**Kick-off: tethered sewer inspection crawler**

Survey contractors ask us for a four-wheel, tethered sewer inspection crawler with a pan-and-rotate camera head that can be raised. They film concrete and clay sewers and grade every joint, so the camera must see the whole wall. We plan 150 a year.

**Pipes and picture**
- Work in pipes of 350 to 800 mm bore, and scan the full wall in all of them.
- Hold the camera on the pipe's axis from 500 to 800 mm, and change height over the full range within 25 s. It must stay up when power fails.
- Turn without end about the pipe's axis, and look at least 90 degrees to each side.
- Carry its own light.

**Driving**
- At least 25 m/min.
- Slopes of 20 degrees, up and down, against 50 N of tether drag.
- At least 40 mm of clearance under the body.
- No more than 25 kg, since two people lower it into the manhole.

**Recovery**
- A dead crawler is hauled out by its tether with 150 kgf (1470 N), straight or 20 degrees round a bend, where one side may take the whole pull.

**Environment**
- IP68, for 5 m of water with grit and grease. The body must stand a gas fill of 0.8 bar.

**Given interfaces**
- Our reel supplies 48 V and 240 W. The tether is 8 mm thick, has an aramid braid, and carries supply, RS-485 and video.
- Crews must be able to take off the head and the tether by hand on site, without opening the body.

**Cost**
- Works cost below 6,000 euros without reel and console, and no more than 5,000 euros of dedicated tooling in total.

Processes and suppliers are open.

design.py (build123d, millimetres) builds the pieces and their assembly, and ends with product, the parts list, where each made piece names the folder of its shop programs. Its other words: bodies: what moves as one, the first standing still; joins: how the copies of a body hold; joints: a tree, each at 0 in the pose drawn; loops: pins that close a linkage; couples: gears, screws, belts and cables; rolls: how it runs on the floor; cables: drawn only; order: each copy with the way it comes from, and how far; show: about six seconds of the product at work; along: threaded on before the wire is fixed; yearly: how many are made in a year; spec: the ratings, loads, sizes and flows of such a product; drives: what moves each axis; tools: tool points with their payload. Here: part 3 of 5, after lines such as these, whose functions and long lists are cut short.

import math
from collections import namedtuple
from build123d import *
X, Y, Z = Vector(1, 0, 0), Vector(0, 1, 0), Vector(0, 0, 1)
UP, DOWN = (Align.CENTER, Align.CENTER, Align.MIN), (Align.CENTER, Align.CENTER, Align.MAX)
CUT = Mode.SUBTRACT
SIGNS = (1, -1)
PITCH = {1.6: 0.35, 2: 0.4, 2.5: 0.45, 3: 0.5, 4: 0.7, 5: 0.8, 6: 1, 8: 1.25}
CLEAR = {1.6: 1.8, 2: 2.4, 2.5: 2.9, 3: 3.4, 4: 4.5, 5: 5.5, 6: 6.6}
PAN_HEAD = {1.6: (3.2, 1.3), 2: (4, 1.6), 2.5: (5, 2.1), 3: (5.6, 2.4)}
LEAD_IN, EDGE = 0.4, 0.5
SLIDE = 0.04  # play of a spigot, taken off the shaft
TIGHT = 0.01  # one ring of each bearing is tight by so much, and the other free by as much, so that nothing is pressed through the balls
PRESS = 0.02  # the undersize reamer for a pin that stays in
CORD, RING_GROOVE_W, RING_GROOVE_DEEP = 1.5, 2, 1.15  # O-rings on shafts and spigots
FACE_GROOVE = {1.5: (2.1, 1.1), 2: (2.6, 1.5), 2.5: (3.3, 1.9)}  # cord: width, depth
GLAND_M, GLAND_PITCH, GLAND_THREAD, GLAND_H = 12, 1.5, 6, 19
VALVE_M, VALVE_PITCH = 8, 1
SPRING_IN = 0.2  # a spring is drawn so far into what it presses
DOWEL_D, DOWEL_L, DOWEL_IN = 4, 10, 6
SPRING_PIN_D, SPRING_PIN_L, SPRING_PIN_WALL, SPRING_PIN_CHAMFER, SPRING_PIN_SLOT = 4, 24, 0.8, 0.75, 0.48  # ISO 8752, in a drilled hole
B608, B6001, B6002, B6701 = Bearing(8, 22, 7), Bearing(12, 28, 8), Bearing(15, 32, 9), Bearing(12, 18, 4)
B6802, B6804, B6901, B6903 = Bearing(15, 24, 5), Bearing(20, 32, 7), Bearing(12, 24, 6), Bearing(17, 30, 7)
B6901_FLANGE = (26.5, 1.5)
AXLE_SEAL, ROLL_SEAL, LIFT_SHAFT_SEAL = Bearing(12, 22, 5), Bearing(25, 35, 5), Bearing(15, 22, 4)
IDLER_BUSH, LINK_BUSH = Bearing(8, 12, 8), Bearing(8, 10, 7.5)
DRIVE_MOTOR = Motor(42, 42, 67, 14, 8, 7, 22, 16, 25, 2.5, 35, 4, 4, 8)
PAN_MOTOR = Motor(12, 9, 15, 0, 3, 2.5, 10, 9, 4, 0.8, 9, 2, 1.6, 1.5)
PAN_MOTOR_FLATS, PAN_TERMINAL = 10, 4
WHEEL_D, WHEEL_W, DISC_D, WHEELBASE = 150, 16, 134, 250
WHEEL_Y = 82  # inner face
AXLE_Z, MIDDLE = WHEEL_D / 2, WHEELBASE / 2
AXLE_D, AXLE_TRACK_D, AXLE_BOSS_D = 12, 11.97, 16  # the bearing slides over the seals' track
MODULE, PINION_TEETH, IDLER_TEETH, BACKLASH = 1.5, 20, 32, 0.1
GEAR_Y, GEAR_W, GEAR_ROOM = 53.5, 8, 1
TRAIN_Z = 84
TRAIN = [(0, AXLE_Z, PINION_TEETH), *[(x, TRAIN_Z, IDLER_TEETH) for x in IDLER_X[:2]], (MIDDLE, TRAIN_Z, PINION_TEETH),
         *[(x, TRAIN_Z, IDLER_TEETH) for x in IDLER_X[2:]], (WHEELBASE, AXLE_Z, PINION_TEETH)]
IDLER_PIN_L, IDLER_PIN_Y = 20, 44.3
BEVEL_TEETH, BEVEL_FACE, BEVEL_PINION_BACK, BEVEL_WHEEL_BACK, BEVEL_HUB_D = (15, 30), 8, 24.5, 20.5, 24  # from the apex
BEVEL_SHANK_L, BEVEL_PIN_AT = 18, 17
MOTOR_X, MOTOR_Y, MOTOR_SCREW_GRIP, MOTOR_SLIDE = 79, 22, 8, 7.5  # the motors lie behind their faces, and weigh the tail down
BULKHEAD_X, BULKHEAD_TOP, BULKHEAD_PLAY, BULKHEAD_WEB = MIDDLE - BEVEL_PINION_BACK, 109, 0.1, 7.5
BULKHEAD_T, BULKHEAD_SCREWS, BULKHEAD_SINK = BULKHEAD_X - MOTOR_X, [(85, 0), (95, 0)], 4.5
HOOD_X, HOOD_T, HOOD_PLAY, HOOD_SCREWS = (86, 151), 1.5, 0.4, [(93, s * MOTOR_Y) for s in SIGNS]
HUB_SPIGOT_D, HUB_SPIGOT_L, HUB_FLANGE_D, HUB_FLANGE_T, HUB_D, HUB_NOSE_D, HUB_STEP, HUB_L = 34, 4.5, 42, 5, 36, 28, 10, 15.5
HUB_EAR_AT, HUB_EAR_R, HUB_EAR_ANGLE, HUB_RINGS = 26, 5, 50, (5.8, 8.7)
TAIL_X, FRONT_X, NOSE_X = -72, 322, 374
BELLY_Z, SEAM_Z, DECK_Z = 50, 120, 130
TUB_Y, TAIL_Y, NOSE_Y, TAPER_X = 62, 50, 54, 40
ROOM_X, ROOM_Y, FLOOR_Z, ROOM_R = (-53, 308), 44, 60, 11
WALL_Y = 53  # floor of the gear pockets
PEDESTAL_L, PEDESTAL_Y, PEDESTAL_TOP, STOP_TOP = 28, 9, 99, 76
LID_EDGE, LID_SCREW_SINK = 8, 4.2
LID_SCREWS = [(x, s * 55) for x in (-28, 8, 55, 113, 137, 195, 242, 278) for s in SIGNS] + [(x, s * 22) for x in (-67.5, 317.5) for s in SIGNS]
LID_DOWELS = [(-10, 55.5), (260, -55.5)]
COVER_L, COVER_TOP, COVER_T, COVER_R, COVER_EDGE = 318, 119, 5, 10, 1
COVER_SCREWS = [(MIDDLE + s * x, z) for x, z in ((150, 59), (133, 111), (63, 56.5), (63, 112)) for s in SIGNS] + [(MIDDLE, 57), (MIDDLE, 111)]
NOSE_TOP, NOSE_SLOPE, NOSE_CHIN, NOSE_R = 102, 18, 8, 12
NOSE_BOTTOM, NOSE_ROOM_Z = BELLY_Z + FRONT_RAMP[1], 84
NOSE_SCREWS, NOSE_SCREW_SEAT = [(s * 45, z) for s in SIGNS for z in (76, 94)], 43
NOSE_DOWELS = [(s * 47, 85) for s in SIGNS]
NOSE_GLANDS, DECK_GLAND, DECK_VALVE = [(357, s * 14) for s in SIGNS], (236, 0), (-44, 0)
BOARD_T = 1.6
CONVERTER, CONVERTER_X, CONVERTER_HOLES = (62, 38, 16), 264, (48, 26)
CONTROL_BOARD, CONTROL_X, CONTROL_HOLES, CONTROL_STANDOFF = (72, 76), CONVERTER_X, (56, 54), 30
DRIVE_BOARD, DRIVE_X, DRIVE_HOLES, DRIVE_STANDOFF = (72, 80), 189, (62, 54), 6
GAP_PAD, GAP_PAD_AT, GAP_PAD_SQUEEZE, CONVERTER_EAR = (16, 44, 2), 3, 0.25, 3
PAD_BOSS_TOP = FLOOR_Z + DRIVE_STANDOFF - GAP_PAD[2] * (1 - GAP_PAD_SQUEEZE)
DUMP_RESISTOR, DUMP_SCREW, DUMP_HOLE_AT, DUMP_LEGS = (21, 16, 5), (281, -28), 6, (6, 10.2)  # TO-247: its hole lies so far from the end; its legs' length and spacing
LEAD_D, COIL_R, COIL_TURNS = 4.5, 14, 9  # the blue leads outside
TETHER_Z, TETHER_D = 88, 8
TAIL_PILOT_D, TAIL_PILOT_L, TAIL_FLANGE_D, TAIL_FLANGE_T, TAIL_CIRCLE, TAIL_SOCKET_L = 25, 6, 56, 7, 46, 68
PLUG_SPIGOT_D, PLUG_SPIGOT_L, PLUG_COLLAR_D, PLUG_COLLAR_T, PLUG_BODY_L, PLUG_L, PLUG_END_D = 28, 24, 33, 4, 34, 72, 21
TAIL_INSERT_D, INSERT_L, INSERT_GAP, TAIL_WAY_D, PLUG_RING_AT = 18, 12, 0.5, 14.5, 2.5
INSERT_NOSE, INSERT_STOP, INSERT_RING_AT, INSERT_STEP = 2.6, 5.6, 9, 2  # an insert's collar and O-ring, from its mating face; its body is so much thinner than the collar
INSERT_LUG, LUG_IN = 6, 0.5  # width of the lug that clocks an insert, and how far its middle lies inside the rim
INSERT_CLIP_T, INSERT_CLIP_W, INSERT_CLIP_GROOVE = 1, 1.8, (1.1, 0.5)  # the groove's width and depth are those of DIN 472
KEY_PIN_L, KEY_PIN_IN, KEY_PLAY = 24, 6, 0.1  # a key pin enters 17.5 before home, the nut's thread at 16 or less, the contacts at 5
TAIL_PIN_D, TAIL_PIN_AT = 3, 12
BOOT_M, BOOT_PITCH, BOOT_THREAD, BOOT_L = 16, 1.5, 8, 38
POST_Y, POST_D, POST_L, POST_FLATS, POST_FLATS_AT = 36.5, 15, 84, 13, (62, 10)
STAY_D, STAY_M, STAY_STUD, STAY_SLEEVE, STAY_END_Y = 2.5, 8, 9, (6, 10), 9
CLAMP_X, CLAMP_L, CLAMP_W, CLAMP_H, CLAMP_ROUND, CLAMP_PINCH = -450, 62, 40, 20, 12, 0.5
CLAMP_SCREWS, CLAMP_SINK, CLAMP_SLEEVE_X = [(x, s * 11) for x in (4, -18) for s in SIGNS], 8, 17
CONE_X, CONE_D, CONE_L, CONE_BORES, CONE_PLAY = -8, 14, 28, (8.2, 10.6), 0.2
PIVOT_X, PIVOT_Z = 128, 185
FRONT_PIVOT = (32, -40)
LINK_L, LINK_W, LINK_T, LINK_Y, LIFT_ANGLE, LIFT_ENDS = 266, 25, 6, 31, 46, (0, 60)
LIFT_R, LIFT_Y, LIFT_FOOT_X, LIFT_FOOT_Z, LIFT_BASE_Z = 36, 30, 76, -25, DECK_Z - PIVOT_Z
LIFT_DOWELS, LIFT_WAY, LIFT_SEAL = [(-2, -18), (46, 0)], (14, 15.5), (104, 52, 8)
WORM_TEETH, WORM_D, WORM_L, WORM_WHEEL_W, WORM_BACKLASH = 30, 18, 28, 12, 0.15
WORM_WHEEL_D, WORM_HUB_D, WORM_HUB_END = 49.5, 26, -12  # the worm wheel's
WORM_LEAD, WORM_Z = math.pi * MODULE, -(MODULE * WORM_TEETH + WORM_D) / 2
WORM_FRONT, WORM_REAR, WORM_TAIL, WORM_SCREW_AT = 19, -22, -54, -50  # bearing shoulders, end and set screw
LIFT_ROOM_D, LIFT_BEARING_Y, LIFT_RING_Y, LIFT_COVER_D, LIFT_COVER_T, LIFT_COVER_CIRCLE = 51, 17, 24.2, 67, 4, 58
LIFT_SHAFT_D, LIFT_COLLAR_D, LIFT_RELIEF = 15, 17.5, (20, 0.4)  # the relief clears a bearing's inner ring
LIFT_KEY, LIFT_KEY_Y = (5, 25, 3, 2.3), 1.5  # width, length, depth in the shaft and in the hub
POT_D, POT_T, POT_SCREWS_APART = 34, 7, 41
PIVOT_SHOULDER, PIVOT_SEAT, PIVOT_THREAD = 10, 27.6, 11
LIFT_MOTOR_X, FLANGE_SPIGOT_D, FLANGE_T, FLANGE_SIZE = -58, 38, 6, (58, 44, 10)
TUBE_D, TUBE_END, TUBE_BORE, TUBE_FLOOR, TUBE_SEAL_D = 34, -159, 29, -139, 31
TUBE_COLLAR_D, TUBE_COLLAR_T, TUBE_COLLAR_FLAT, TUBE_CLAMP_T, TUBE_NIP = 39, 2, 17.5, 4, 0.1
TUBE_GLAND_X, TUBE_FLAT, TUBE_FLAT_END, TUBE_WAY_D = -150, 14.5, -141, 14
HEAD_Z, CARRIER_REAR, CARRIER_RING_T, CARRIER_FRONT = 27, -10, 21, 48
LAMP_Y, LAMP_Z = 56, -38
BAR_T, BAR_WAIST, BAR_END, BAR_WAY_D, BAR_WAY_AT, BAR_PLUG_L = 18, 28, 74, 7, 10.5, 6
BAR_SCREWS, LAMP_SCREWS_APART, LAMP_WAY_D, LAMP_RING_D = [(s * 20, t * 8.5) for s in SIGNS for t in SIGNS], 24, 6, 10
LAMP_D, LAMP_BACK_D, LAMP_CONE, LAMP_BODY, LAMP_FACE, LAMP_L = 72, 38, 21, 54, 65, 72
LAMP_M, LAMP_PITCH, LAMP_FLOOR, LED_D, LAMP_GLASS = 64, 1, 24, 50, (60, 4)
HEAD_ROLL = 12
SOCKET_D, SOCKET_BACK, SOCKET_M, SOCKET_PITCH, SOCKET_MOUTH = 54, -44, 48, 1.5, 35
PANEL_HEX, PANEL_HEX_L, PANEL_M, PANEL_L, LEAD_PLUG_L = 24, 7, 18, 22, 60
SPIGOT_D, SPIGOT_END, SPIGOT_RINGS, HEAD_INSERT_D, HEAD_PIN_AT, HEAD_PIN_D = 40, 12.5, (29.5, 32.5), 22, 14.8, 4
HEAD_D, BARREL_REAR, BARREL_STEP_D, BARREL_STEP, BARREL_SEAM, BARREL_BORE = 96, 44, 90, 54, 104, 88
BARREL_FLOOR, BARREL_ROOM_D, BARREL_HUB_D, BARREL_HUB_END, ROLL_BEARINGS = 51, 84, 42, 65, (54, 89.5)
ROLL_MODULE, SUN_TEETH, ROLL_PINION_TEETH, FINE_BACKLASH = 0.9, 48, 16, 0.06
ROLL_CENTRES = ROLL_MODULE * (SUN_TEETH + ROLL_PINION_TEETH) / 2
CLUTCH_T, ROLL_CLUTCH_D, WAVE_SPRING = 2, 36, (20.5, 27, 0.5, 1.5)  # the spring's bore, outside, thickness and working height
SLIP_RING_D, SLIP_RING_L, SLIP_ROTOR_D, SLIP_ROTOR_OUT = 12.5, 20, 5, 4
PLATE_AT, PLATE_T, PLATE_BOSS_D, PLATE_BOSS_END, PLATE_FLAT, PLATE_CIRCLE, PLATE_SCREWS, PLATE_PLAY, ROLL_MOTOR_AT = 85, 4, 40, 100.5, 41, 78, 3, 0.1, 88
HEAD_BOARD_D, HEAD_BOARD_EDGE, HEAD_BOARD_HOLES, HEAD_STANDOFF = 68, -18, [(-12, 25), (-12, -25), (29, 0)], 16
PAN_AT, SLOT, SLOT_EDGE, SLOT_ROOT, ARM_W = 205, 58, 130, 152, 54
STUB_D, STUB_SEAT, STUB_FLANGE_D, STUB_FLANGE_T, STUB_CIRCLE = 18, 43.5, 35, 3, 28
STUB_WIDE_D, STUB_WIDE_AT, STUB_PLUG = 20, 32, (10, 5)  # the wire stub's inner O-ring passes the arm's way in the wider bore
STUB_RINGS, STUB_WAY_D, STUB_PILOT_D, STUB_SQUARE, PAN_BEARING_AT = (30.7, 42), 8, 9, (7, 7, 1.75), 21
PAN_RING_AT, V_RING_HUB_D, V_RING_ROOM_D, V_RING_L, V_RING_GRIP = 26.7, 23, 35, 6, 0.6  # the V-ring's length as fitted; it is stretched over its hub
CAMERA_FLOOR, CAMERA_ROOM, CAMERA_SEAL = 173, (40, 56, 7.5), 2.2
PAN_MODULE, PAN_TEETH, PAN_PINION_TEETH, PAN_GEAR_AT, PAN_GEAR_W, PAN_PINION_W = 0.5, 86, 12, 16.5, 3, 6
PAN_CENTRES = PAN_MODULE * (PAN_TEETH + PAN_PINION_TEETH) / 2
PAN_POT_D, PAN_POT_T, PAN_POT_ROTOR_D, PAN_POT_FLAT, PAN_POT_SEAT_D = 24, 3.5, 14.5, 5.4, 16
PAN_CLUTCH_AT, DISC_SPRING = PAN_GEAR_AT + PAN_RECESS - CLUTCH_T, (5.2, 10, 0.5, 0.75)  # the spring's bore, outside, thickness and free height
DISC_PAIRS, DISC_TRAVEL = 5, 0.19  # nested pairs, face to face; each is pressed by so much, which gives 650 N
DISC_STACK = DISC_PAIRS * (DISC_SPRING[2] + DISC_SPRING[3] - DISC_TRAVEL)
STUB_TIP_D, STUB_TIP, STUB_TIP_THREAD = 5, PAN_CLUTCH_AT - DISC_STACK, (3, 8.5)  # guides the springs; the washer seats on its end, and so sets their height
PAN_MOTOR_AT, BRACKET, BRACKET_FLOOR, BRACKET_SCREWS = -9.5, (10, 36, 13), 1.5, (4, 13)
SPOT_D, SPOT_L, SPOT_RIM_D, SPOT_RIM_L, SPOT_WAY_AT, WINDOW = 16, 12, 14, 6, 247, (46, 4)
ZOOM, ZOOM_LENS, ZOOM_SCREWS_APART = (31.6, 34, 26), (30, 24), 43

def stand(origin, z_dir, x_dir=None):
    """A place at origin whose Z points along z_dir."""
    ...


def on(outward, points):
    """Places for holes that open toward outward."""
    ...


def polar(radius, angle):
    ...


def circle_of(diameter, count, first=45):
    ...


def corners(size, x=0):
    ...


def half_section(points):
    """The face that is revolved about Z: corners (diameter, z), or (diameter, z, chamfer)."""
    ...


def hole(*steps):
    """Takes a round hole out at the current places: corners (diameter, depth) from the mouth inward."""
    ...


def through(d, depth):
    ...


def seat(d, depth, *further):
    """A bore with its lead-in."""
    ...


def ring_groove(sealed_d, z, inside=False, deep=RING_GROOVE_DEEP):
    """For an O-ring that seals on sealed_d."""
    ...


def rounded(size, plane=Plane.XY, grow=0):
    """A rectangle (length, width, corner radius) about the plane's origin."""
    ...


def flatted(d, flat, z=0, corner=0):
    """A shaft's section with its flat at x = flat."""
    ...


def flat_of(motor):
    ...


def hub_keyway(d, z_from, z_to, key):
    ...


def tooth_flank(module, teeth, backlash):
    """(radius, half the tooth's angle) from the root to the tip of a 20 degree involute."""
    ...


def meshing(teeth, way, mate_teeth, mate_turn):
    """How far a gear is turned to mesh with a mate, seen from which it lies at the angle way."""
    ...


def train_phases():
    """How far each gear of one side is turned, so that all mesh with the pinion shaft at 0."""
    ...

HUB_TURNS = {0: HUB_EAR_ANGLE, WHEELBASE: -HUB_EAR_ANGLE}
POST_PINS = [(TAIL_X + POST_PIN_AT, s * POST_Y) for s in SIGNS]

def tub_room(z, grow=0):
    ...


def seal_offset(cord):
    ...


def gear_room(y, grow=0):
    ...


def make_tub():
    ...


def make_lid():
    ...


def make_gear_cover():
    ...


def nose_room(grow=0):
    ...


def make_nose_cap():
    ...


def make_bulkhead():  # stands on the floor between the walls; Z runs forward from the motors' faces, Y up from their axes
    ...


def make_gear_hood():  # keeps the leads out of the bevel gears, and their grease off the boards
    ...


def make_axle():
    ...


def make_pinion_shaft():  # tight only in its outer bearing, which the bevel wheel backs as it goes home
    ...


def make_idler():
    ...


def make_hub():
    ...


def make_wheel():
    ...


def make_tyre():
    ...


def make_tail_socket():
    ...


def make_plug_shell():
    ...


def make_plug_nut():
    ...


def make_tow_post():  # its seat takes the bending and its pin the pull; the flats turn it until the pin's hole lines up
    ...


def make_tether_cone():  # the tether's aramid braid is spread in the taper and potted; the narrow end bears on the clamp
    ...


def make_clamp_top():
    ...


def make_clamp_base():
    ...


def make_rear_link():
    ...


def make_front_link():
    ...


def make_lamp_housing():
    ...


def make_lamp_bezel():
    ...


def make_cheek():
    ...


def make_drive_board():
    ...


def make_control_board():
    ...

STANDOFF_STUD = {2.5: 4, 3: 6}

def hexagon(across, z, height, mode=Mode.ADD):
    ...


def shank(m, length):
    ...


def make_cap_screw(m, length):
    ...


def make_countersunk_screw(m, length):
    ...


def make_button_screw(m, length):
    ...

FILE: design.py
def make_pan_screw(m, length):
    d, high = PAN_HEAD[m]
    with BuildPart() as screw:
        revolve(half_section([*shank(m, length), (m, 0), (d, 0), (d, high), (0, high)]), Axis.Z)
        fillet(screw.edges().group_by(Axis.Z)[-1], high / 2)
        with Locations(*[Location((0, 0, high), (0, 0, turn)) for turn in (0, 90)]):
            Box(m, m / 5, high, mode=CUT)
    return screw.part


def make_set_screw(m, length):
    with BuildPart() as screw:
        revolve(half_section([*shank(m, length), (m, 0), (0, 0)]), Axis.Z)
        hexagon(m / 2, 0, -0.39 * length, CUT)
    return screw.part


def make_shoulder_screw():
    head = PIVOT_SHOULDER + 5.5
    with BuildPart() as screw:
        revolve(half_section([*shank(6, PIVOT_THREAD), (6, -2.6), (4.6, -2.6), (4.6, 0), (LINK_BUSH.bore, 0), (LINK_BUSH.bore, PIVOT_SHOULDER), (13, PIVOT_SHOULDER),
                              (13, head, 0.6), (0, head)]), Axis.Z)
        hexagon(4, head, -3.3, CUT)
    return screw.part


def make_pin(d, length):
    with BuildPart() as pin:
        revolve(half_section([(0, 0), (d, 0, d / 10), (d, length, d / 10), (0, length)]), Axis.Z)
    return pin.part


def make_spring_pin():
    with BuildPart() as pin:
        with Locations((0, 0, -SPRING_PIN_L / 2)):
            Cylinder(SPRING_PIN_D / 2, SPRING_PIN_L)
            chamfer(pin.edges().filter_by(GeomType.CIRCLE), SPRING_PIN_CHAMFER, 0.5 * SPRING_PIN_WALL)
            Cylinder(SPRING_PIN_D / 2 - SPRING_PIN_WALL, SPRING_PIN_L, mode=Mode.SUBTRACT)
        with Locations((0, -SPRING_PIN_D / 2, -SPRING_PIN_L / 2)):
            Box(SPRING_PIN_SLOT, SPRING_PIN_D, SPRING_PIN_L, mode=Mode.SUBTRACT)
    return pin.part


def make_ring(bore, outside, width, edge=0):
    """A washer, or a plain bush."""
    with BuildPart() as ring:
        revolve(half_section([(bore, 0), (outside, 0, edge), (outside, width, edge), (bore, width)]), Axis.Z)
    return ring.part


def make_retaining_ring(bore, outside, thick=1.2):
    with BuildPart() as ring:
        add(make_ring(bore, outside, thick))
        Box(3.6, outside, 3, align=(Align.CENTER, Align.MAX, Align.CENTER), mode=CUT)
    return ring.part


DISC_PAIR_H = (DISC_STACK + SPRING_IN) / DISC_PAIRS


def make_disc_spring():
    """As it lies in the stack."""
    bore, outside, thick, high = *DISC_SPRING[:3], DISC_PAIR_H - DISC_SPRING[2]
    with BuildPart() as spring:
        revolve(half_section([(outside, 0), (outside, thick), (bore, high), (bore, high - thick)]), Axis.Z)
    return spring.part


def make_wave_spring():
    """Three waves, with a crest toward -X."""
    bore, outside, thick, high = WAVE_SPRING
    wave = (high + SPRING_IN - thick) / 2
    rims = [Edge.make_spline([(*polar(d / 2, a), wave - wave * math.cos(math.radians(3 * a))) for a in range(0, 360, 10)], periodic=True) for d in (bore, outside)]
    with BuildPart() as spring:
        extrude(Face.make_surface_from_curves(*rims), thick, dir=Z)
    return spring.part


def make_key(size):
    with BuildPart() as key:
        with BuildSketch():
            SlotOverall(size[1], size[0])
        extrude(amount=size[0])
        chamfer(key.faces().filter_by(Axis.Z).edges(), 0.06 * size[0])
    return key.part


def standoff_thread(m, length):
    return min(length - 1.5, 2 * m)


def make_standoff(m, length, across):
    neck = 1.5 * PITCH[m]
    with BuildPart() as standoff:
        revolve(half_section([(0, 0), (1.18 * across, 0, 0.08 * across), (1.18 * across, length, 0.08 * across), (0, length)]), Axis.Z)
        with BuildSketch():
            RegularPolygon(across / 2, 6, major_radius=False, rotation=30)
        extrude(amount=length, mode=Mode.INTERSECT)
        revolve(half_section([*shank(m, STANDOFF_STUD[m]), (m, -neck), (m - 1.3 * PITCH[m], -neck), (m - 1.3 * PITCH[m], 0), (0, 0)]), Axis.Z)
        with on(Z, [(0, 0, length)]):
            through(m, standoff_thread(m, length))
    return standoff.part


def race(size):
    return size.bore + 0.32 * (size.outside - size.bore)


def make_inner_ring(size):
    with BuildPart() as ring:
        revolve(half_section([(size.bore, 0, 0.3), (race(size), 0), (race(size), size.width), (size.bore, size.width, 0.3)]), Axis.Z)
    return ring.part


def make_outer_ring(size, flange=None):
    with BuildPart() as ring:
        add(make_ring(race(size) + 0.6, size.outside, size.width, 0.3))
        if flange:
            add(make_ring(race(size) + 0.6, *flange))
    return ring.part


def make_link_bush():
    bore, outside, length = LINK_BUSH.bore + 0.05, LINK_BUSH.outside + 2 * PRESS, LINK_BUSH.width
    with BuildPart() as bush:
        revolve(half_section([(bore, 1 - length), (outside, 1 - length, 0.4), (outside, 0), (15, 0), (15, 1), (bore, 1)]), Axis.Z)
    return bush.part


def make_lip_seal(size):
    """The back lies on z = 0; the open side and the sprung lip face the water, toward +Z."""
    d, outside, w = size.bore - SLIDE, size.outside, size.width
    heel, wall = d + 0.4 * w, outside - 2.8
    with BuildPart() as seal:
        revolve(half_section([(heel, 0), (outside, 0, 0.3), (outside, w, 0.3), (wall, w), (wall, 0.28 * w), (d + 0.6 * w, 0.28 * w), (d + 0.7 * w, 0.9 * w), (heel, 0.95 * w),
                              (d, 0.72 * w), (heel, 0.28 * w), (d, 0.1 * w), (d, 0.04 * w)]), Axis.Z)
    return seal.part


def make_v_ring():
    """The back lies on z = 0; the lip bears on a face toward +Z, and throws grit outward."""
    d, bore, lip = V_RING_HUB_D, V_RING_HUB_D - V_RING_GRIP, V_RING_L + SPRING_IN
    with BuildPart() as ring:
        revolve(half_section([(bore, 0), (d + 8, 0), (d + 7, 3), (d + 2.4, 3.6), (d + 8.6, lip - 0.6), (d + 8, lip), (bore, 4.7)]), Axis.Z)
    return ring.part


def make_o_ring(bore, cord=CORD):
    with BuildPart() as ring:
        Torus((bore + cord) / 2, cord / 2)
    return ring.part


def make_laid_ring(line, cord):
    """An O-ring as it lies in a groove along the rim of the face line."""
    path = line.outer_wire()
    with BuildPart() as ring:
        with BuildSketch(Plane(path @ 0, z_dir=path % 0)):
            Circle(cord / 2)
        sweep(path=path)
    return ring.part


# ================================================================ bought parts: motors, bevel gears and worm wheel
MOTOR_SHAFT_IN = 3


def motor_screws(motor):
    return circle_of(motor.circle, motor.holes, 45 if motor.holes == 4 else 0)


def make_motor(motor):
    """The face lies on z = 0, and the shaft points to +Z."""
    can, back = motor.d - 0.6, -motor.gearbox - motor.can
    cap = [(0, back - motor.encoder), (round(0.76 * motor.d), back - motor.encoder, 1), (round(0.76 * motor.d), back)] if motor.encoder else [(0, back)]
    with BuildPart() as case:
        revolve(half_section([*cap, (can, back, 0.5), (can, -motor.gearbox), (motor.d, -motor.gearbox), (motor.d, 0, 0.3), (motor.boss, 0), (motor.boss, motor.boss_h), (0, motor.boss_h)]), Axis.Z)
        with on(Z, [(0, 0, motor.boss_h)]):
            through(motor.shaft + 0.06, motor.boss_h + MOTOR_SHAFT_IN)
        with on(Z, [(*p, 0) for p in motor_screws(motor)]):
            through(motor.screw, motor.deep)
    return case.part


def make_motor_shaft(motor):
    """The flat looks to +X."""
    with BuildPart() as shaft:
        revolve(half_section([(0, -MOTOR_SHAFT_IN), (motor.shaft, -MOTOR_SHAFT_IN), (motor.shaft, motor.shaft_l, 0.3), (0, motor.shaft_l)]), Axis.Z)
        with Locations((flat_of(motor), 0, motor.shaft_l - motor.flat_l)):
            Box(motor.shaft, motor.shaft, motor.flat_l, align=(Align.MIN, Align.CENTER, Align.MIN), mode=CUT)
    return shaft.part


def make_pan_motor():
    (d, gears, can, _, shaft), end = PAN_MOTOR[:5], -PAN_MOTOR.gearbox - PAN_MOTOR.can
    with BuildPart() as case:
        Box(d, PAN_MOTOR_FLATS, 1.5, align=DOWN)
        with Locations((0, 0, 1 - gears)):
            Box(d, PAN_MOTOR_FLATS, 1, align=DOWN)
        with Locations(*[(s * (d / 2 - 1.1), s * (1.1 - PAN_MOTOR_FLATS / 2), -0.5) for s in SIGNS]):  # posts between the plates
            Cylinder(1, gears - 1, align=DOWN)
        with Locations((-1.8, -1.8, 0.8 - gears)):  # a middle gear
            Cylinder(2.9, 3.2, align=UP)
        Cylinder(PAN_MOTOR.boss / 2, PAN_MOTOR.boss_h, align=UP)
        Cylinder(shaft / 2 + 0.03, 4, mode=CUT)
        with Locations(*motor_screws(PAN_MOTOR)):
            Cylinder(PAN_MOTOR.screw / 2, 4, mode=CUT)
        with BuildSketch(Plane.XY.offset(-gears)):
            Circle(d / 2)
            Rectangle(d + 1, PAN_MOTOR_FLATS, mode=Mode.INTERSECT)
        extrude(amount=-can)
        with Locations((0, 0, end)):
            Cylinder(2.5, 1, align=DOWN)
        with Locations(*[(s * PAN_TERMINAL, 0, end) for s in SIGNS]):
            Box(0.4, 1.8, 3, align=DOWN)
    return case.part

def make_pan_motor_shaft():
    """The flat looks to +Y."""
    with BuildPart() as shaft:
        with Locations((0, 0, -4.5)):
            Cylinder(PAN_MOTOR.shaft / 2, PAN_MOTOR.shaft_l + 4.5, align=UP)
        with Locations((0, flat_of(PAN_MOTOR), PAN_MOTOR.shaft_l - PAN_MOTOR.flat_l)):
            Box(PAN_MOTOR.shaft, PAN_MOTOR.shaft, PAN_MOTOR.shaft_l, align=(Align.CENTER, Align.MIN, Align.MIN), mode=CUT)
        with BuildSketch(Plane.XY.offset(-4.5)):  # the last gear
            Circle(3.3)
            with PolarLocations(3.5, 22):
                Rectangle(0.9, 0.5)
        extrude(amount=2.8)
    return shaft.part


def bevel_gear(teeth, mate, hub, first_gap):
    """The apex is the origin; hub gives the corners behind the teeth."""
    cone, reach = math.atan2(teeth, mate), MODULE * math.hypot(teeth, mate) / 2
    along, out = Vector(math.sin(cone), 0, math.cos(cone)), Vector(math.cos(cone), 0, -math.sin(cone))
    toe, spur = 1 - BEVEL_FACE / reach, teeth / math.cos(cone)
    corner = lambda rise, size: (2 * size * (along * reach + out * rise).X, size * (along * reach + out * rise).Z)
    toe_root, heel_root = corner(-2.2 * MODULE, toe), corner(-2 * MODULE, 1)
    revolve(half_section([(0, toe_root[1]), toe_root, corner(MODULE, toe), corner(MODULE, 1), heel_root, *hub(*heel_root)]), Axis.Z)
    flank = [polar(r, 180 / spur - a) for r, a in tooth_flank(MODULE, spur, 2 * BACKLASH)[-5:]]
    flank = [(MODULE * (spur / 2 - 1.25), flank[0][1] - 0.02)] * (flank[0][0] > MODULE * (spur / 2 - 1.15)) + flank + [(flank[-1][0] + 0.3, flank[-1][1] + 0.1)]
    gap = [along * reach + out * (u - MODULE * spur / 2) + Y * s * v for s in SIGNS for u, v in flank[::s]]
    with PolarLocations(0, teeth, first_gap):
        add(Solid.make_loft([Wire.make_polygon([p * size for p in gap]) for size in (toe - 0.05, 1.05)], True), mode=CUT)


def make_bevel_pinion():  # runs in bearings of its own; the motor's flat only turns it
    end, play = BEVEL_PINION_BACK + BEVEL_SHANK_L, 0.1
    with BuildPart() as pinion:
        bevel_gear(*BEVEL_TEETH, lambda d, z: [(d, BEVEL_PINION_BACK), (B6802.journal, BEVEL_PINION_BACK), (B6802.journal, end, EDGE), (0, end)], 0)
        extrude(flatted(DRIVE_MOTOR.shaft + play, flat_of(DRIVE_MOTOR) + play / 2, MIDDLE - MOTOR_X - DRIVE_MOTOR.shaft_l - 1), DRIVE_MOTOR.shaft_l, dir=Z, mode=CUT)
        with on(Z, [(0, 0, end)]):
            seat(DRIVE_MOTOR.shaft + play, end - (MIDDLE - MOTOR_X - DRIVE_MOTOR.shaft_l + DRIVE_MOTOR.flat_l) + 0.5)
    return pinion.part


def make_bevel_wheel():
    boss = BEVEL_WHEEL_BACK - 0.5
    with BuildPart() as wheel:
        bevel_gear(*BEVEL_TEETH[::-1], lambda d, z: [(BEVEL_HUB_D, z), (BEVEL_HUB_D, boss, EDGE), (15.5, boss), (15.5, BEVEL_WHEEL_BACK), (0, BEVEL_WHEEL_BACK)], 180 / BEVEL_TEETH[1])
        with on(Z, [(0, 0, BEVEL_WHEEL_BACK)]):
            seat(B6901.bore + TIGHT, BEVEL_WHEEL_BACK)
        with on(Y, [(0, BEVEL_HUB_D / 2, BEVEL_PIN_AT)]):
            through(SPRING_PIN_D, BEVEL_HUB_D)
    return wheel.part


def worm_gap(z):
    """The tooth space that the worm sweeps out of its wheel at a distance z from the middle, about +X."""
    pitch, centres, crest = MODULE * WORM_TEETH / 2, -WORM_Z, WORM_D / 2 + 1.25 * MODULE
    root, rim = centres - math.sqrt(crest**2 - z**2), WORM_WHEEL_D / 2 + 0.3

    def flank(r, s):
        angles = []
        for c in [root + (r - root) * k / 40 for k in range(41)]:  # each point of the worm's thread, as it crosses the radius r
            half = WORM_LEAD / 4 - (math.hypot(z, centres - c) - WORM_D / 2) * math.tan(math.radians(20))
            along, cross = half + s * WORM_LEAD * math.atan2(z, centres - c) / math.tau, math.sqrt(max(r * r - c * c, 0))
            angles += [math.atan2(t * cross, c) - (t * cross - along) / pitch for t in SIGNS]
        return Vector(*polar(r, s * math.degrees(max(angles))), z)

    left, right = ([flank(root + (rim - root) * share, s) for share in (0, 0.2, 0.45, 0.7, 1)] for s in SIGNS)
    return Wire([Edge.make_spline(left), Edge.make_line(left[-1], right[-1]), Edge.make_spline(right[::-1]), Edge.make_line(right[0], left[0])])


def make_worm_wheel():  # throated, so that it bears on the worm along lines
    half = WORM_WHEEL_W / 2
    gap = Solid.make_loft([worm_gap((half + 0.2) * k / 2) for k in range(-2, 3)])
    with BuildPart() as wheel:
        revolve(half_section([(0, WORM_HUB_END), (WORM_HUB_D, WORM_HUB_END, EDGE), (WORM_HUB_D, -half), (WORM_WHEEL_D, -half), (WORM_WHEEL_D, half), (0, half)]), Axis.Z)
        Torus(-WORM_Z, WORM_D / 2 - MODULE, mode=CUT)
        with PolarLocations(0, WORM_TEETH, 180 / WORM_TEETH):
            add(gap, mode=CUT)
        with on(-Z, [(0, 0, WORM_HUB_END)]):
            seat(LIFT_SHAFT_D + TIGHT, half - WORM_HUB_END)
        hub_keyway(LIFT_SHAFT_D, WORM_HUB_END, half, LIFT_KEY)
    return wheel.part


# ================================================================ bought parts: fittings and electrics
POT_ROTOR_D, POT_EAR_T, ZOOM_EAR_T, SLIP_ROTOR_IN, CONTACTS = 22, 2, 2, 2, 7
POT_FROM = LIFT_BEARING_Y - POT_T
VALVE_THREAD, STAY_NIPPLE, STAY_WINGS = 5, (10, 7), (24, 2.5)  # the wings' span, which turns clear of the plug nut, and thickness
STAY_FROM = TAIL_X - POST_L


def make_gland():
    with BuildPart() as gland:
        revolve(half_section([(0, -GLAND_THREAD), (GLAND_M, -GLAND_THREAD, 0.7), (GLAND_M, 0), (11.6, 0), (11.6, 7), (13.6, 7), (13.6, GLAND_H), (0, GLAND_H)]), Axis.Z)
        fillet(gland.edges().group_by(Axis.Z)[-1], 3)
        hexagon(14, 0, 4.6)
        hexagon(14, 7, 7)
        with on(Z, [(0, 0, GLAND_H)]):
            through(LEAD_D + 0.1, GLAND_H + GLAND_THREAD)
    return gland.part


def make_boot():
    with BuildPart() as boot:
        revolve(half_section([(0, -BOOT_THREAD), (BOOT_M, -BOOT_THREAD, 0.7), (BOOT_M, 0), (18, 0), (18, 12), (TETHER_D + 3, BOOT_L), (0, BOOT_L)]), Axis.Z)
        hexagon(19, 0, 6)
        with on(Z, [(0, 0, BOOT_L)]):
            through(TETHER_D + 0.1, BOOT_L + BOOT_THREAD)
    return boot.part


def make_fill_valve():
    with BuildPart() as valve:
        revolve(half_section([*shank(VALVE_M, VALVE_THREAD), (VALVE_M, 0), (10, 0), (10, 5, 0.8), (0, 5)]), Axis.Z)
        hexagon(11, 0, 2)
    return valve.part


def make_eye_bolt():
    with BuildPart() as bolt:
        revolve(half_section([*shank(6, 13), (6, 0), (20, 0), (20, 2.7), (4.5, 6), (0, 6)]), Axis.Z)
        with Locations(stand((0, 0, 18), Y)):
            Torus(14, 4)
    return bolt.part


def make_stay():
    """Z runs backward from the post's end, and the rope leans to +X. Its ball end swivels in the nipple."""
    (d, length), lean = STAY_NIPPLE, POST_Y - STAY_END_Y
    sleeve = STAY_FROM - CLAMP_X - CLAMP_SLEEVE_X
    straight = STAY_FROM - CLAMP_X - CLAMP_L / 2
    with BuildPart() as stay:
        revolve(half_section([*shank(STAY_M, STAY_STUD), (STAY_M, 0), (d, 0), (d, length, 1), (0, length)]), Axis.Z)
        Box(STAY_WINGS[1], STAY_WINGS[0], length, align=UP)
        with BuildLine() as rope:
            FilletPolyline((0, 0, length), (0, 0, length + 8), (lean, 0, straight - 6), (lean, 0, sleeve), radius=60)
        with BuildSketch(Plane.XY.offset(length)):
            Circle(STAY_D / 2)
        sweep(path=rope.line)
        with Locations((lean, 0, sleeve + 0.9)):
            Cylinder(STAY_SLEEVE[0] / 2 - 0.05, STAY_SLEEVE[1])
    return stay.part


def make_insert(d, pins):
    """A sealed connector's insert; its mating face lies on z = 0, and its nose leaves the clip room to close."""
    collar, body, nose = d - 0.05, d - INSERT_STEP - 0.05, d - 2 * INSERT_CLIP_W - 0.6
    with BuildPart() as insert:
        revolve(half_section([(0, -INSERT_L), (body, -INSERT_L, 0.3), (body, -INSERT_STOP), (collar, -INSERT_STOP), (collar, -INSERT_NOSE), (nose, -INSERT_NOSE), (nose, 0, 0.3), (0, 0)]), Axis.Z)
        ring_groove(d - INSERT_STEP, -INSERT_RING_AT)
        with Locations((LUG_IN - d / 2, 0, -INSERT_NOSE)):
            Cylinder((INSERT_LUG - KEY_PLAY) / 2, INSERT_STOP - INSERT_NOSE - KEY_PLAY, align=DOWN)
        with Locations((0, 0), *circle_of(9, CONTACTS - 1, 0)):
            Cylinder(0.75, 5.5, align=UP) if pins else through(1.55, 6)
    return insert.part


def make_insert_clip(d):
    outside = d + 2 * INSERT_CLIP_GROOVE[1]
    return make_retaining_ring(outside - 2 * INSERT_CLIP_W, outside, INSERT_CLIP_T)


def make_panel_socket():
    with BuildPart() as socket:
        revolve(half_section([*shank(BOOT_M, BOOT_THREAD), (BOOT_M, 0), (PANEL_M, 0), (PANEL_M, PANEL_L, 0.7), (0, PANEL_L)]), Axis.Z)
        hexagon(PANEL_HEX, 0, PANEL_HEX_L)
    return socket.part


def make_lead_plug():
    ring = PANEL_L - 8
    with BuildPart() as plug:
        revolve(half_section([(PANEL_M, ring), (23, ring, 1), (23, ring + 13, 1.5), (16, ring + 13), (16, 42), (14, 43), (14, 52), (9, LEAD_PLUG_L), (0, LEAD_PLUG_L), (0, PANEL_L), (PANEL_M, PANEL_L)]), Axis.Z)
        hexagon(15, 44, 6)
    return plug.part


def eared(apart, ear_d, z, thick, m):
    """Two ears on the X axis."""
    with BuildSketch(Plane.XY.offset(z)) as ears:
        SlotCenterToCenter(apart, ear_d)
    extrude(ears.sketch, thick)
    with on(Z, [(s * apart / 2, 0, z + thick) for s in SIGNS]):
        through(CLEAR[m], thick)


def make_angle_sensor():
    with BuildPart() as case:
        with Locations((0, 0, POT_FROM)):
            Cylinder(POT_D / 2, POT_T, align=UP)
        eared(POT_SCREWS_APART, 7, LIFT_BEARING_Y - POT_EAR_T, POT_EAR_T, 2.5)
        with on(Z, [(0, 0, LIFT_BEARING_Y)]):
            through(POT_ROTOR_D + 0.1, POT_T)
    return case.part


def make_angle_rotor():
    bore, back = LIFT_SHAFT_D + 0.05, WORM_WHEEL_W / 2
    with BuildPart() as rotor:
        revolve(half_section([(bore, back, 0.3), (POT_ROTOR_D, back), (POT_ROTOR_D, LIFT_BEARING_Y - 0.5), (LIFT_COLLAR_D, LIFT_BEARING_Y - 0.5), (LIFT_COLLAR_D, LIFT_BEARING_Y),
                              (bore, LIFT_BEARING_Y)]), Axis.Z)
        hub_keyway(LIFT_SHAFT_D, back, LIFT_KEY_Y + LIFT_KEY[1] / 2 + 0.5, LIFT_KEY)
    return rotor.part


def make_pan_sensor():  # its pilot sits behind the wire stub's bearing
    face, pilot = CAMERA_ROOM[0] / 2, PAN_POT_SEAT_D - 0.05
    with BuildPart() as case:
        revolve(half_section([(PAN_POT_ROTOR_D + 0.1, face - PAN_POT_T), (PAN_POT_D, face - PAN_POT_T, 0.3), (PAN_POT_D, face), (pilot, face), (pilot, face + 0.7),
                              (PAN_POT_ROTOR_D + 0.1, face + 0.7)]), Axis.Z)
    return case.part


def make_pan_sensor_rotor():
    back = CAMERA_ROOM[0] / 2 - PAN_POT_T
    with BuildPart() as rotor:
        with Locations((0, 0, back)):
            Cylinder(PAN_POT_ROTOR_D / 2, PAN_POT_T, align=UP)
        extrude(flatted(B6701.bore + SLIDE, PAN_POT_FLAT + SLIDE / 2, back), PAN_POT_T, dir=Z, mode=CUT)
    return rotor.part


def make_slip_ring():
    with BuildPart() as case:
        Cylinder((SLIP_RING_D - 0.05) / 2, SLIP_RING_L, align=UP)
        with on(Z, [(0, 0, SLIP_RING_L)]):
            through(SLIP_ROTOR_D + 0.05, SLIP_ROTOR_IN)
    return case.part


def make_slip_rotor():
    return make_pin(SLIP_ROTOR_D - 0.05, SLIP_ROTOR_IN + SLIP_ROTOR_OUT)


def make_disc(d, thick):
    with BuildPart() as disc:
        revolve(half_section([(0, 0), (d, 0, 0.3), (d, thick, 0.3), (0, thick)]), Axis.Z)
    return disc.part


def make_block(size):
    with BuildPart() as block:
        Box(*size, align=UP)
    return block.part


def make_converter():
    with BuildPart() as converter:
        Box(*CONVERTER, align=UP)
        with Locations(*[(x + math.copysign(2, x), y + math.copysign(2, y), CONVERTER_EAR) for x, y in corners(CONVERTER_HOLES)]):
            Box(12, 12, CONVERTER[2], align=UP, mode=CUT)
        with on(Z, [(*p, CONVERTER_EAR) for p in corners(CONVERTER_HOLES)]):
            through(CLEAR[3], CONVERTER_EAR)
    return converter.part


def make_dump_resistor():  # about its screw hole; the legs point to -X
    (length, _, high), (leg, apart) = DUMP_RESISTOR, DUMP_LEGS
    with BuildPart() as resistor:
        with Locations((DUMP_HOLE_AT - length / 2, 0, 0)):
            Box(*DUMP_RESISTOR, align=UP)
        with Locations(*[(DUMP_HOLE_AT - length - leg / 2, s * apart / 2, high / 2) for s in SIGNS]):
            Box(leg, 1.2, 0.6)
        with on(Z, [(0, 0, high)]):
            through(CLEAR[3], high)
    return resistor.part


def make_zoom_module():  # its ears bear on z = 0
    with BuildPart() as module:
        Box(ZOOM[1], ZOOM[0], ZOOM[2], align=DOWN)
        eared(ZOOM_SCREWS_APART, 6, -ZOOM_EAR_T, ZOOM_EAR_T, 2.5)
        Cylinder(ZOOM_LENS[0] / 2, ZOOM_LENS[1], align=UP)
        with on(Z, [(0, 0, ZOOM_LENS[1])]):
            hole((ZOOM_LENS[0] - 4, 0), (ZOOM_LENS[0] - 10, 3), (0, 1.5))
    return module.part


def make_led_module(d, length):
    """A reflector round its LED, which shines toward +Z."""
    with BuildPart() as module:
        revolve(half_section([(0, 0), (d, 0, 0.3), (d, length), (0.92 * d, length), (0.7 * d, length - 0.3 * d), (0.25 * d, length - 0.5 * d), (0, length - 0.45 * d)]), Axis.Z)
    return module.part


def make_led_spot():
    """Its bright rim stands out of the pod, beside the lens bezel."""
    with BuildPart() as spot:
        add(make_led_module(SPOT_RIM_D, SPOT_L + SPOT_RIM_L))
        add(make_ring(SPOT_RIM_D - 1, SPOT_D, SPOT_L, 0.3))
    return spot.part


# ================================================================ places
def up(z, x=0, y=0):
    return Pos(x, y, z)


def down(z, x=0, y=0):
    return Pos(x, y, z) * Rot(180, 0, 0)


def outward(x, y, z, turn=0):
    """On the left side, with Z pointing away from the middle plane."""
    return stand((x, y, z), Y, X) * Rot(0, 0, turn)


def both_sides(places):
    """Left, then right: the right side is the left one turned round."""
    return [side * place for side in (Location(), Location((WHEELBASE, 0, 0), (0, 0, 180))) for place in places]


def radial(d, z, angle):
    return stand((*polar(d / 2, angle), z), Vector(*polar(1, angle)))


def sunk(cord):
    """How deep the middle of a face seal lies."""
    return FACE_GROOVE[cord][1] / 2


PHASES = train_phases()
AXLES = both_sides([outward(TRAIN[k][0], 0, AXLE_Z, PHASES[k]) for k in (0, 6)])
IDLERS = both_sides([outward(TRAIN[k][0], 0, TRAIN_Z, PHASES[k]) for k in (1, 2, 4, 5)])
CROSS_SHAFTS = both_sides([outward(MIDDLE, 0, TRAIN_Z)])
HUBS = both_sides([outward(x, TUB_Y + COVER_T, AXLE_Z, turn) for x, turn in HUB_TURNS.items()])
MOTORS = [stand((MOTOR_X, s * MOTOR_Y, TRAIN_Z), X, s * Y) for s in SIGNS]
BEVEL_PINIONS = [stand((MIDDLE, s * MOTOR_Y, TRAIN_Z), -X, s * Y) for s in SIGNS]
DRIVE_Z, CONTROL_Z = FLOOR_Z + DRIVE_STANDOFF, FLOOR_Z + CONTROL_STANDOFF
ON_DRIVE, ON_CONTROL = (up(z, x) * Rot(0, 0, 180) for x, z in ((DRIVE_X, DRIVE_Z), (CONTROL_X, CONTROL_Z)))

TAIL = stand((TAIL_X, 0, TETHER_Z), -X, Z)
PLUG = TAIL * up(TAIL_SOCKET_L)
CLAMP = Pos(CLAMP_X, 0, TETHER_Z)

LINK_WAY = Vector(math.cos(math.radians(LIFT_ANGLE)), 0, math.sin(math.radians(LIFT_ANGLE)))
REAR_LOW = Vector(PIVOT_X, 0, PIVOT_Z)
FRONT_LOW = REAR_LOW + Vector(FRONT_PIVOT[0], 0, FRONT_PIVOT[1])
REAR_HIGH, FRONT_HIGH = REAR_LOW + LINK_WAY * LINK_L, FRONT_LOW + LINK_WAY * LINK_L
PIVOTS = [stand(p, s * Y) for p in (REAR_HIGH, FRONT_LOW, FRONT_HIGH) for s in SIGNS]
LIFT_COVER, LIFT_SHAFT = stand(REAR_LOW, Y, X), stand(REAR_LOW, Y, LINK_WAY)
WORM_LINE = stand(REAR_LOW + Z * WORM_Z, X, Z)
LIFT_MOTOR_FACE = WORM_LINE * up(LIFT_MOTOR_X)
TUBE_CLAMP_AT = -LIFT_R - FLANGE_T - TUBE_NIP - TUBE_CLAMP_T
TUBE_GLAND = WORM_LINE * stand((0, TUBE_FLAT, TUBE_GLAND_X), Y)

BAR = stand(REAR_HIGH + Vector(CARRIER_FRONT, 0, LAMP_Z), X, Z)
LAMPS = [BAR * up(BAR_T, 0, s * LAMP_Y) for s in SIGNS]
MOUNT = stand(REAR_HIGH + Vector(CARRIER_REAR, 0, HEAD_Z), X, Z)
PANEL = MOUNT * down(SOCKET_BACK)
TAIL_INSERTS = [PLUG * up(-PLUG_SPIGOT_L - INSERT_GAP), PLUG * down(-PLUG_SPIGOT_L)]  # pins, then sockets
HEAD_INSERTS = [MOUNT * down(SPIGOT_END), MOUNT * up(SPIGOT_END - INSERT_GAP)]
HEAD = MOUNT * Rot(0, 0, -HEAD_ROLL)
ROLL_PINION_AT = HEAD * up(0, -ROLL_CENTRES) * Rot(0, 0, 180 + meshing(ROLL_PINION_TEETH, 180, SUN_TEETH, HEAD_ROLL))
WIRE_STUB, GEAR_STUB = (HEAD * stand((0, 0, PAN_AT), s * X, Z) for s in SIGNS)
STUBS = [WIRE_STUB, GEAR_STUB]
DISCS = [GEAR_STUB * (up(z - DISC_PAIR_H + k * DISC_SPRING[2]) if pair % 2 else down(z - k * DISC_SPRING[2]))
         for pair in range(DISC_PAIRS) for z in [PAN_CLUTCH_AT - pair * DISC_PAIR_H] for k in ((1, 0) if pair % 2 else (0, 1))]
PAN_PINION_AT = GEAR_STUB * up(0, -PAN_CENTRES) * Rot(0, 0, meshing(PAN_PINION_TEETH, 180, PAN_TEETH, 0))
PAN_MOTOR_FACE = GEAR_STUB * up(-PAN_MOTOR_AT, -PAN_CENTRES) * Rot(0, 0, 90)
ROLL_MOTOR_FACE = HEAD * down(ROLL_MOTOR_AT, -ROLL_CENTRES) * Rot(0, 0, 90)
HEAD_BOARD_Z, CAMERA_BOARD_Z = PLATE_AT + PLATE_T + HEAD_STANDOFF, CAMERA_FLOOR + HEAD_STANDOFF

SEAL_LINES = {"Lid seal": (tub_room(0, seal_offset(2.5)), 2.5), "Cover seal": (gear_room(0, seal_offset(2)), 2), "Nose seal": (nose_room(seal_offset(2)), 2),
              "Lift foot seal": (rounded(LIFT_SEAL), 2), "Snout seal": (rounded(CAMERA_ROOM, grow=CAMERA_SEAL), CORD)}
RING_BORES = {"Hub ring": HUB_SPIGOT_D - 2.5, "Axle ring": AXLE_D, "Tail ring": TAIL_PILOT_D - 2.5, "Plug ring": PLUG_SPIGOT_D - 2.5, "Lift cover ring": LIFT_ROOM_D - 2.5,
              "Lift shaft ring": LIFT_SHAFT_D, "Flange ring": FLANGE_SPIGOT_D - 2.5, "Tube ring": TUBE_SEAL_D - 2.5, "Lamp foot ring": LAMP_RING_D, "Spindle ring": SPIGOT_D - 2.5,
              "Fork ring": BARREL_BORE - 2.5, "Roll ring": ROLL_SEAL.bore, "Stub ring": STUB_D - 2.5, "Stub flange ring": STUB_WIDE_D - 2.5, "Window ring": WINDOW[0] - 7,
              "Pan ring": STUB_D, "Tail insert ring": TAIL_INSERT_D - INSERT_STEP - 2.5, "Head insert ring": HEAD_INSERT_D - INSERT_STEP - 2.5}
LAMP_GLASS_RING = (LED_D + 1, 2)
CAP_SCREWS = {"Lid screw": (4, 12), "Hub screw": (4, 16), "Nose screw": (4, 50), "Tail screw": (4, 16), "Drive motor screw": (4, 14), "Clamp screw": (4, 20), "Lift foot screw": (5, 20),
              "Bulkhead screw": (4, 50), "Flange screw": (4, 16), "Lift motor screw": (3, 20), "Sensor screw": (2.5, 6), "Bar screw": (4, 25), "Lamp screw": (4, 25), "Bracket screw": (2.5, 16),
              "Clutch screw": (STUB_TIP_THREAD[0], 8), "Zoom screw": (2.5, 6), "Snout screw": (3, 30)}
COUNTERSUNK_SCREWS = {"Cover screw": (4, 12), "Wheel screw": (6, 16), "Lift cover screw": (3, 10), "Socket screw": (4, 10), "Plate screw": (3, 10),
                      "Barrel screw": (3, 8), "Stub screw": (2.5, 8), "Bezel screw": (2.5, 12)}
PAN_SCREWS = {"Converter screw": (3, 8), "Resistor screw": (3, 10), "Board screw": (3, 5), "Hood screw": (3, 8), "Head board screw": (2.5, 5), "Roll motor screw": (2, 6),
              "Pan motor screw": (1.6, 3)}
SET_SCREWS = {"Worm set screw": (4, 5), "Roll set screw": (2, 3), "Snout plug": (4, 4)}
LINK_SCREW, LINK_WASHER, CLUTCH_WASHER = (6, 12), (6.4, 18, 1.6), (3.2, 9, 0.8)
BEARINGS = {"608": B608, "6001": B6001, "6002": B6002, "6701": B6701, "6802": B6802, "6804": B6804, "6901": B6901, "6903": B6903}
BEARING_SEATS = {"6001": [p * up(y) for p in AXLES for y in (WALL_Y - B6001.width, TUB_Y + COVER_T - HUB_SPIGOT_L)],
                 "608": [p * up(PEDESTAL_Y - B608.width) for p in CROSS_SHAFTS] + [WORM_LINE * up(WORM_FRONT)],
                 "6901": [p * up(ROOM_Y - B6901_FLANGE[1]) for p in CROSS_SHAFTS],
                 "6002": [WORM_LINE * up(WORM_REAR - B6002.width)],
                 "6802": [LIFT_COVER * down(-LIFT_BEARING_Y), LIFT_COVER * up(LIFT_BEARING_Y)]
                 + [p * up(BEVEL_PINION_BACK + z) for p in BEVEL_PINIONS for z in (0, B6802.width + BULKHEAD_WEB)],
                 "6804": [MOUNT * up(ROLL_BEARINGS[0])], "6903": [MOUNT * up(ROLL_BEARINGS[1])],
                 "6701": [p * up(PAN_BEARING_AT) for p in STUBS]}


if __name__ == "__main__":
    screw = {name: make(*size) for make, sizes in ((make_cap_screw, CAP_SCREWS), (make_countersunk_screw, COUNTERSUNK_SCREWS), (make_pan_screw, PAN_SCREWS), (make_set_screw, SET_SCREWS))
             for name, size in sizes.items()}
    ring = {name: make_o_ring(bore) for name, bore in RING_BORES.items()} | {name: make_laid_ring(*line) for name, line in SEAL_LINES.items()}
    inner = {name: make_inner_ring(size) for name, size in BEARINGS.items()}
    outer = {name: make_outer_ring(size, B6901_FLANGE if size is B6901 else None) for name, size in BEARINGS.items()}
    cover, axle, pinion_shaft, idler, hub, wheel, tyre = make_gear_cover(), make_axle(), make_pinion_shaft(), make_idler(), make_hub(), make_wheel(), make_tyre()
    drive_motor, drive_shaft, bevel_pinion, bevel_wheel = make_motor(DRIVE_MOTOR), make_motor_shaft(DRIVE_MOTOR), make_bevel_pinion(), make_bevel_wheel()
    idler_pin, idler_bush = make_pin(IDLER_BUSH.bore, IDLER_PIN_L), make_ring(IDLER_BUSH.bore + 0.03, IDLER_BUSH.outside + PRESS, IDLER_BUSH.width, 0.3)
    dowel, spring_pin, axle_seal, gland, valve = make_pin(DOWEL_D, DOWEL_L), make_spring_pin(), make_lip_seal(AXLE_SEAL), make_gland(), make_fill_valve()
    short_standoff, tall_standoff, head_standoff = make_standoff(3, DRIVE_STANDOFF, 5.5), make_standoff(3, CONTROL_STANDOFF, 5.5), make_standoff(2.5, HEAD_STANDOFF, 5)
    tow_post, stay, rear_link, front_link, link_bush, shoulder_screw = make_tow_post(), make_stay(), make_rear_link(), make_front_link(), make_link_bush(), make_shoulder_screw()
    link_screw, link_washer, bar_plug = make_button_screw(*LINK_SCREW), make_ring(*LINK_WASHER), make_set_screw(VALVE_M, BAR_PLUG_L)
    lamp, lamp_bezel, lamp_led, lamp_glass = make_lamp_housing(), make_lamp_bezel(), make_led_module(LED_D, LAMP_FACE - LAMP_FLOOR - 0.2), make_disc(*LAMP_GLASS)
    lamp_ring, cheek, spot = make_o_ring(*LAMP_GLASS_RING), make_cheek(), make_led_spot()
    wave_spring, disc_spring, lift_seal, v_ring = make_wave_spring(), make_disc_spring(), make_lip_seal(LIFT_SHAFT_SEAL), make_v_ring()
    tail_clip, head_clip = make_insert_clip(TAIL_INSERT_D), make_insert_clip(HEAD_INSERT_D)

    assembly = Compound(children=[
        Location() * make_tub(),  # Tub-1
        up(SEAM_Z) * make_lid(),  # Lid-1
        up(SEAM_Z - sunk(2.5)) * ring["Lid seal"],  # Lid seal-1
        *[up(SEAM_Z - DOWEL_IN, *p) * dowel for p in LID_DOWELS],  # Lid dowel
        *[up(DECK_Z - LID_SCREW_SINK, *p) * screw["Lid screw"] for p in LID_SCREWS],  # Lid screw
        up(DECK_Z, *DECK_VALVE) * valve,  # Body valve-1
        up(DECK_Z, *DECK_GLAND) * gland,  # Deck gland-1
        up(NOSE_ROOM_Z, FRONT_X) * make_nose_cap(),  # Nose cap-1
        up(NOSE_ROOM_Z, FRONT_X + sunk(2)) * ring["Nose seal"],  # Nose seal-1
        *[stand((FRONT_X - DOWEL_IN, *p), X) * dowel for p in NOSE_DOWELS],  # Nose dowel

        *[stand((FRONT_X + NOSE_SCREW_SEAT, *p), X) * screw["Nose screw"] for p in NOSE_SCREWS],  # Nose screw
        *[up(NOSE_TOP, *p) * gland for p in NOSE_GLANDS],  # Nose gland
        *[p * cover for p in both_sides([Pos(MIDDLE, TUB_Y, TRAIN_Z)])],  # Gear cover
        *[p * ring["Cover seal"] for p in both_sides([Pos(0, TUB_Y - sunk(2), 0)])],  # Cover seal
        *[p * screw["Cover screw"] for p in both_sides([outward(x, TUB_Y + COVER_T, z) for x, z in COVER_SCREWS])],  # Cover screw

        stand((MOTOR_X, 0, TRAIN_Z), X, Y) * make_bulkhead(),  # Bulkhead-1
        *[up(BULKHEAD_TOP - BULKHEAD_SINK, *p) * screw["Bulkhead screw"] for p in BULKHEAD_SCREWS],  # Bulkhead screw
        Location() * make_gear_hood(),  # Gear hood-1
        *[up(BULKHEAD_TOP + HOOD_T, *p) * screw["Hood screw"] for p in HOOD_SCREWS],  # Hood screw
        *[p * drive_motor for p in MOTORS],  # Drive motor
        *[p * drive_shaft for p in MOTORS],  # Drive motor shaft
        *[p * up(MOTOR_SCREW_GRIP, *q) * screw["Drive motor screw"] for p in MOTORS for q in motor_screws(DRIVE_MOTOR)],  # Drive motor screw
        *[p * bevel_pinion for p in BEVEL_PINIONS],  # Bevel pinion
        *[p * up(MOTOR_Y) * bevel_wheel for p in CROSS_SHAFTS],  # Bevel wheel
        *[p * stand((0, -SPRING_PIN_L / 2, MOTOR_Y + BEVEL_PIN_AT), -Y, Z) * spring_pin for p in CROSS_SHAFTS],  # Bevel pin
        *[p * pinion_shaft for p in CROSS_SHAFTS],  # Pinion shaft
        *[p * up(IDLER_PIN_Y) * idler_pin for p in IDLERS],  # Idler pin
        *[p * up(GEAR_Y) * idler for p in IDLERS],  # Idler
        *[p * up(GEAR_Y) * idler_bush for p in IDLERS],  # Idler bush
        *[p * axle for p in AXLES],  # Axle
        *[p * hub for p in HUBS],  # Hub
        *[p * up(-HUB_SPIGOT_L / 2) * ring["Hub ring"] for p in HUBS],  # Hub ring
        *[p * up(z) * ring["Axle ring"] for p in HUBS for z in HUB_RINGS],  # Axle ring
        *[p * up(HUB_L - AXLE_SEAL.width) * axle_seal for p in HUBS],  # Axle seal
        *[p * up(HUB_FLANGE_T, s * HUB_EAR_AT) * screw["Hub screw"] for p in HUBS for s in SIGNS],  # Hub screw
        *[p * up(WHEEL_Y) * wheel for p in AXLES],  # Wheel
        *[p * up(WHEEL_Y) * tyre for p in AXLES],  # Tyre
        *[p * up(WHEEL_Y + WHEEL_W) * screw["Wheel screw"] for p in AXLES],  # Wheel screw

        *[p * inner["6001"] for p in BEARING_SEATS["6001"]],  # 6001 inner ring
        *[p * outer["6001"] for p in BEARING_SEATS["6001"]],  # 6001 outer ring
        *[p * inner["608"] for p in BEARING_SEATS["608"]],  # 608 inner ring
        *[p * outer["608"] for p in BEARING_SEATS["608"]],  # 608 outer ring
        *[p * inner["6901"] for p in BEARING_SEATS["6901"]],  # 6901 inner ring
        *[p * outer["6901"] for p in BEARING_SEATS["6901"]],  # 6901 outer ring
        *[p * inner["6002"] for p in BEARING_SEATS["6002"]],  # 6002 inner ring
        *[p * outer["6002"] for p in BEARING_SEATS["6002"]],  # 6002 outer ring
        *[p * inner["6802"] for p in BEARING_SEATS["6802"]],  # 6802 inner ring
        *[p * outer["6802"] for p in BEARING_SEATS["6802"]],  # 6802 outer ring
        *[p * inner["6804"] for p in BEARING_SEATS["6804"]],  # 6804 inner ring
        *[p * outer["6804"] for p in BEARING_SEATS["6804"]],  # 6804 outer ring
        *[p * inner["6903"] for p in BEARING_SEATS["6903"]],  # 6903 inner ring
        *[p * outer["6903"] for p in BEARING_SEATS["6903"]],  # 6903 outer ring
        *[p * inner["6701"] for p in BEARING_SEATS["6701"]],  # 6701 inner ring
        *[p * outer["6701"] for p in BEARING_SEATS["6701"]],  # 6701 outer ring

        up(FLOOR_Z, CONVERTER_X) * make_converter(),  # Converter-1
        *[up(FLOOR_Z + CONVERTER_EAR, *p) * screw["Converter screw"] for p in corners(CONVERTER_HOLES, CONVERTER_X)],  # Converter screw
        up(FLOOR_Z, *DUMP_SCREW) * make_dump_resistor(),  # Dump resistor-1
        up(FLOOR_Z + DUMP_RESISTOR[2], *DUMP_SCREW) * screw["Resistor screw"],  # Resistor screw-1
        up(PAD_BOSS_TOP, DRIVE_X - GAP_PAD_AT) * make_block(GAP_PAD),  # Gap pad-1
        *[up(FLOOR_Z, *p) * short_standoff for p in corners(DRIVE_HOLES, DRIVE_X)],  # Short standoff
        *[up(FLOOR_Z, *p) * tall_standoff for p in corners(CONTROL_HOLES, CONTROL_X)],  # Tall standoff
        ON_DRIVE * make_drive_board(),  # Drive board-1
        ON_CONTROL * make_control_board(),  # Control board-1
        *[up(DRIVE_Z + BOARD_T, *p) * screw["Board screw"] for p in corners(DRIVE_HOLES, DRIVE_X)],  # Board screw
        *[up(CONTROL_Z + BOARD_T, *p) * screw["Board screw"] for p in corners(CONTROL_HOLES, CONTROL_X)],  # Board screw

        TAIL * make_tail_socket(),  # Tail socket-1
        TAIL * up(-TAIL_PILOT_L / 2) * ring["Tail ring"],  # Tail ring-1
        *[TAIL * up(TAIL_FLANGE_T, *p) * screw["Tail screw"] for p in circle_of(TAIL_CIRCLE, 4)],  # Tail screw
        PLUG * up(-PLUG_SPIGOT_L - INSERT_GAP - KEY_PIN_IN, TAIL_PIN_AT) * make_pin(TAIL_PIN_D, KEY_PIN_L),  # Tail pin-1
        TAIL_INSERTS[0] * make_insert(TAIL_INSERT_D, True),  # Tail pin insert-1
        TAIL_INSERTS[1] * make_insert(TAIL_INSERT_D, False),  # Tail socket insert-1
        *[p * up(-INSERT_RING_AT) * ring["Tail insert ring"] for p in TAIL_INSERTS],  # Tail insert ring
        *[p * up(-INSERT_NOSE) * tail_clip for p in TAIL_INSERTS],  # Tail insert clip
        PLUG * make_plug_shell(),  # Plug shell-1
        PLUG * up(-PLUG_RING_AT) * ring["Plug ring"],  # Plug ring-1
        PLUG * up(PLUG_COLLAR_T) * make_plug_nut(),  # Plug nut-1
        PLUG * up(PLUG_L) * make_boot(),  # Tether boot-1
        *[stand((TAIL_X, s * POST_Y, TETHER_Z), -X, Y) * tow_post for s in SIGNS],  # Tow post
        *[stand((*p, TETHER_Z + SPRING_PIN_L / 2), Z, Y) * spring_pin for p in POST_PINS],  # Post pin
        *[stand((STAY_FROM, s * POST_Y, TETHER_Z), -X, -s * Y) * stay for s in SIGNS],  # Stay
        CLAMP * stand((CONE_X - (CONE_L + CONE_PLAY) / 2, 0, 0), X) * make_tether_cone(),  # Tether cone-1
        CLAMP * make_clamp_top(),  # Clamp top-1
        CLAMP * down(0) * make_clamp_base(),  # Clamp base-1
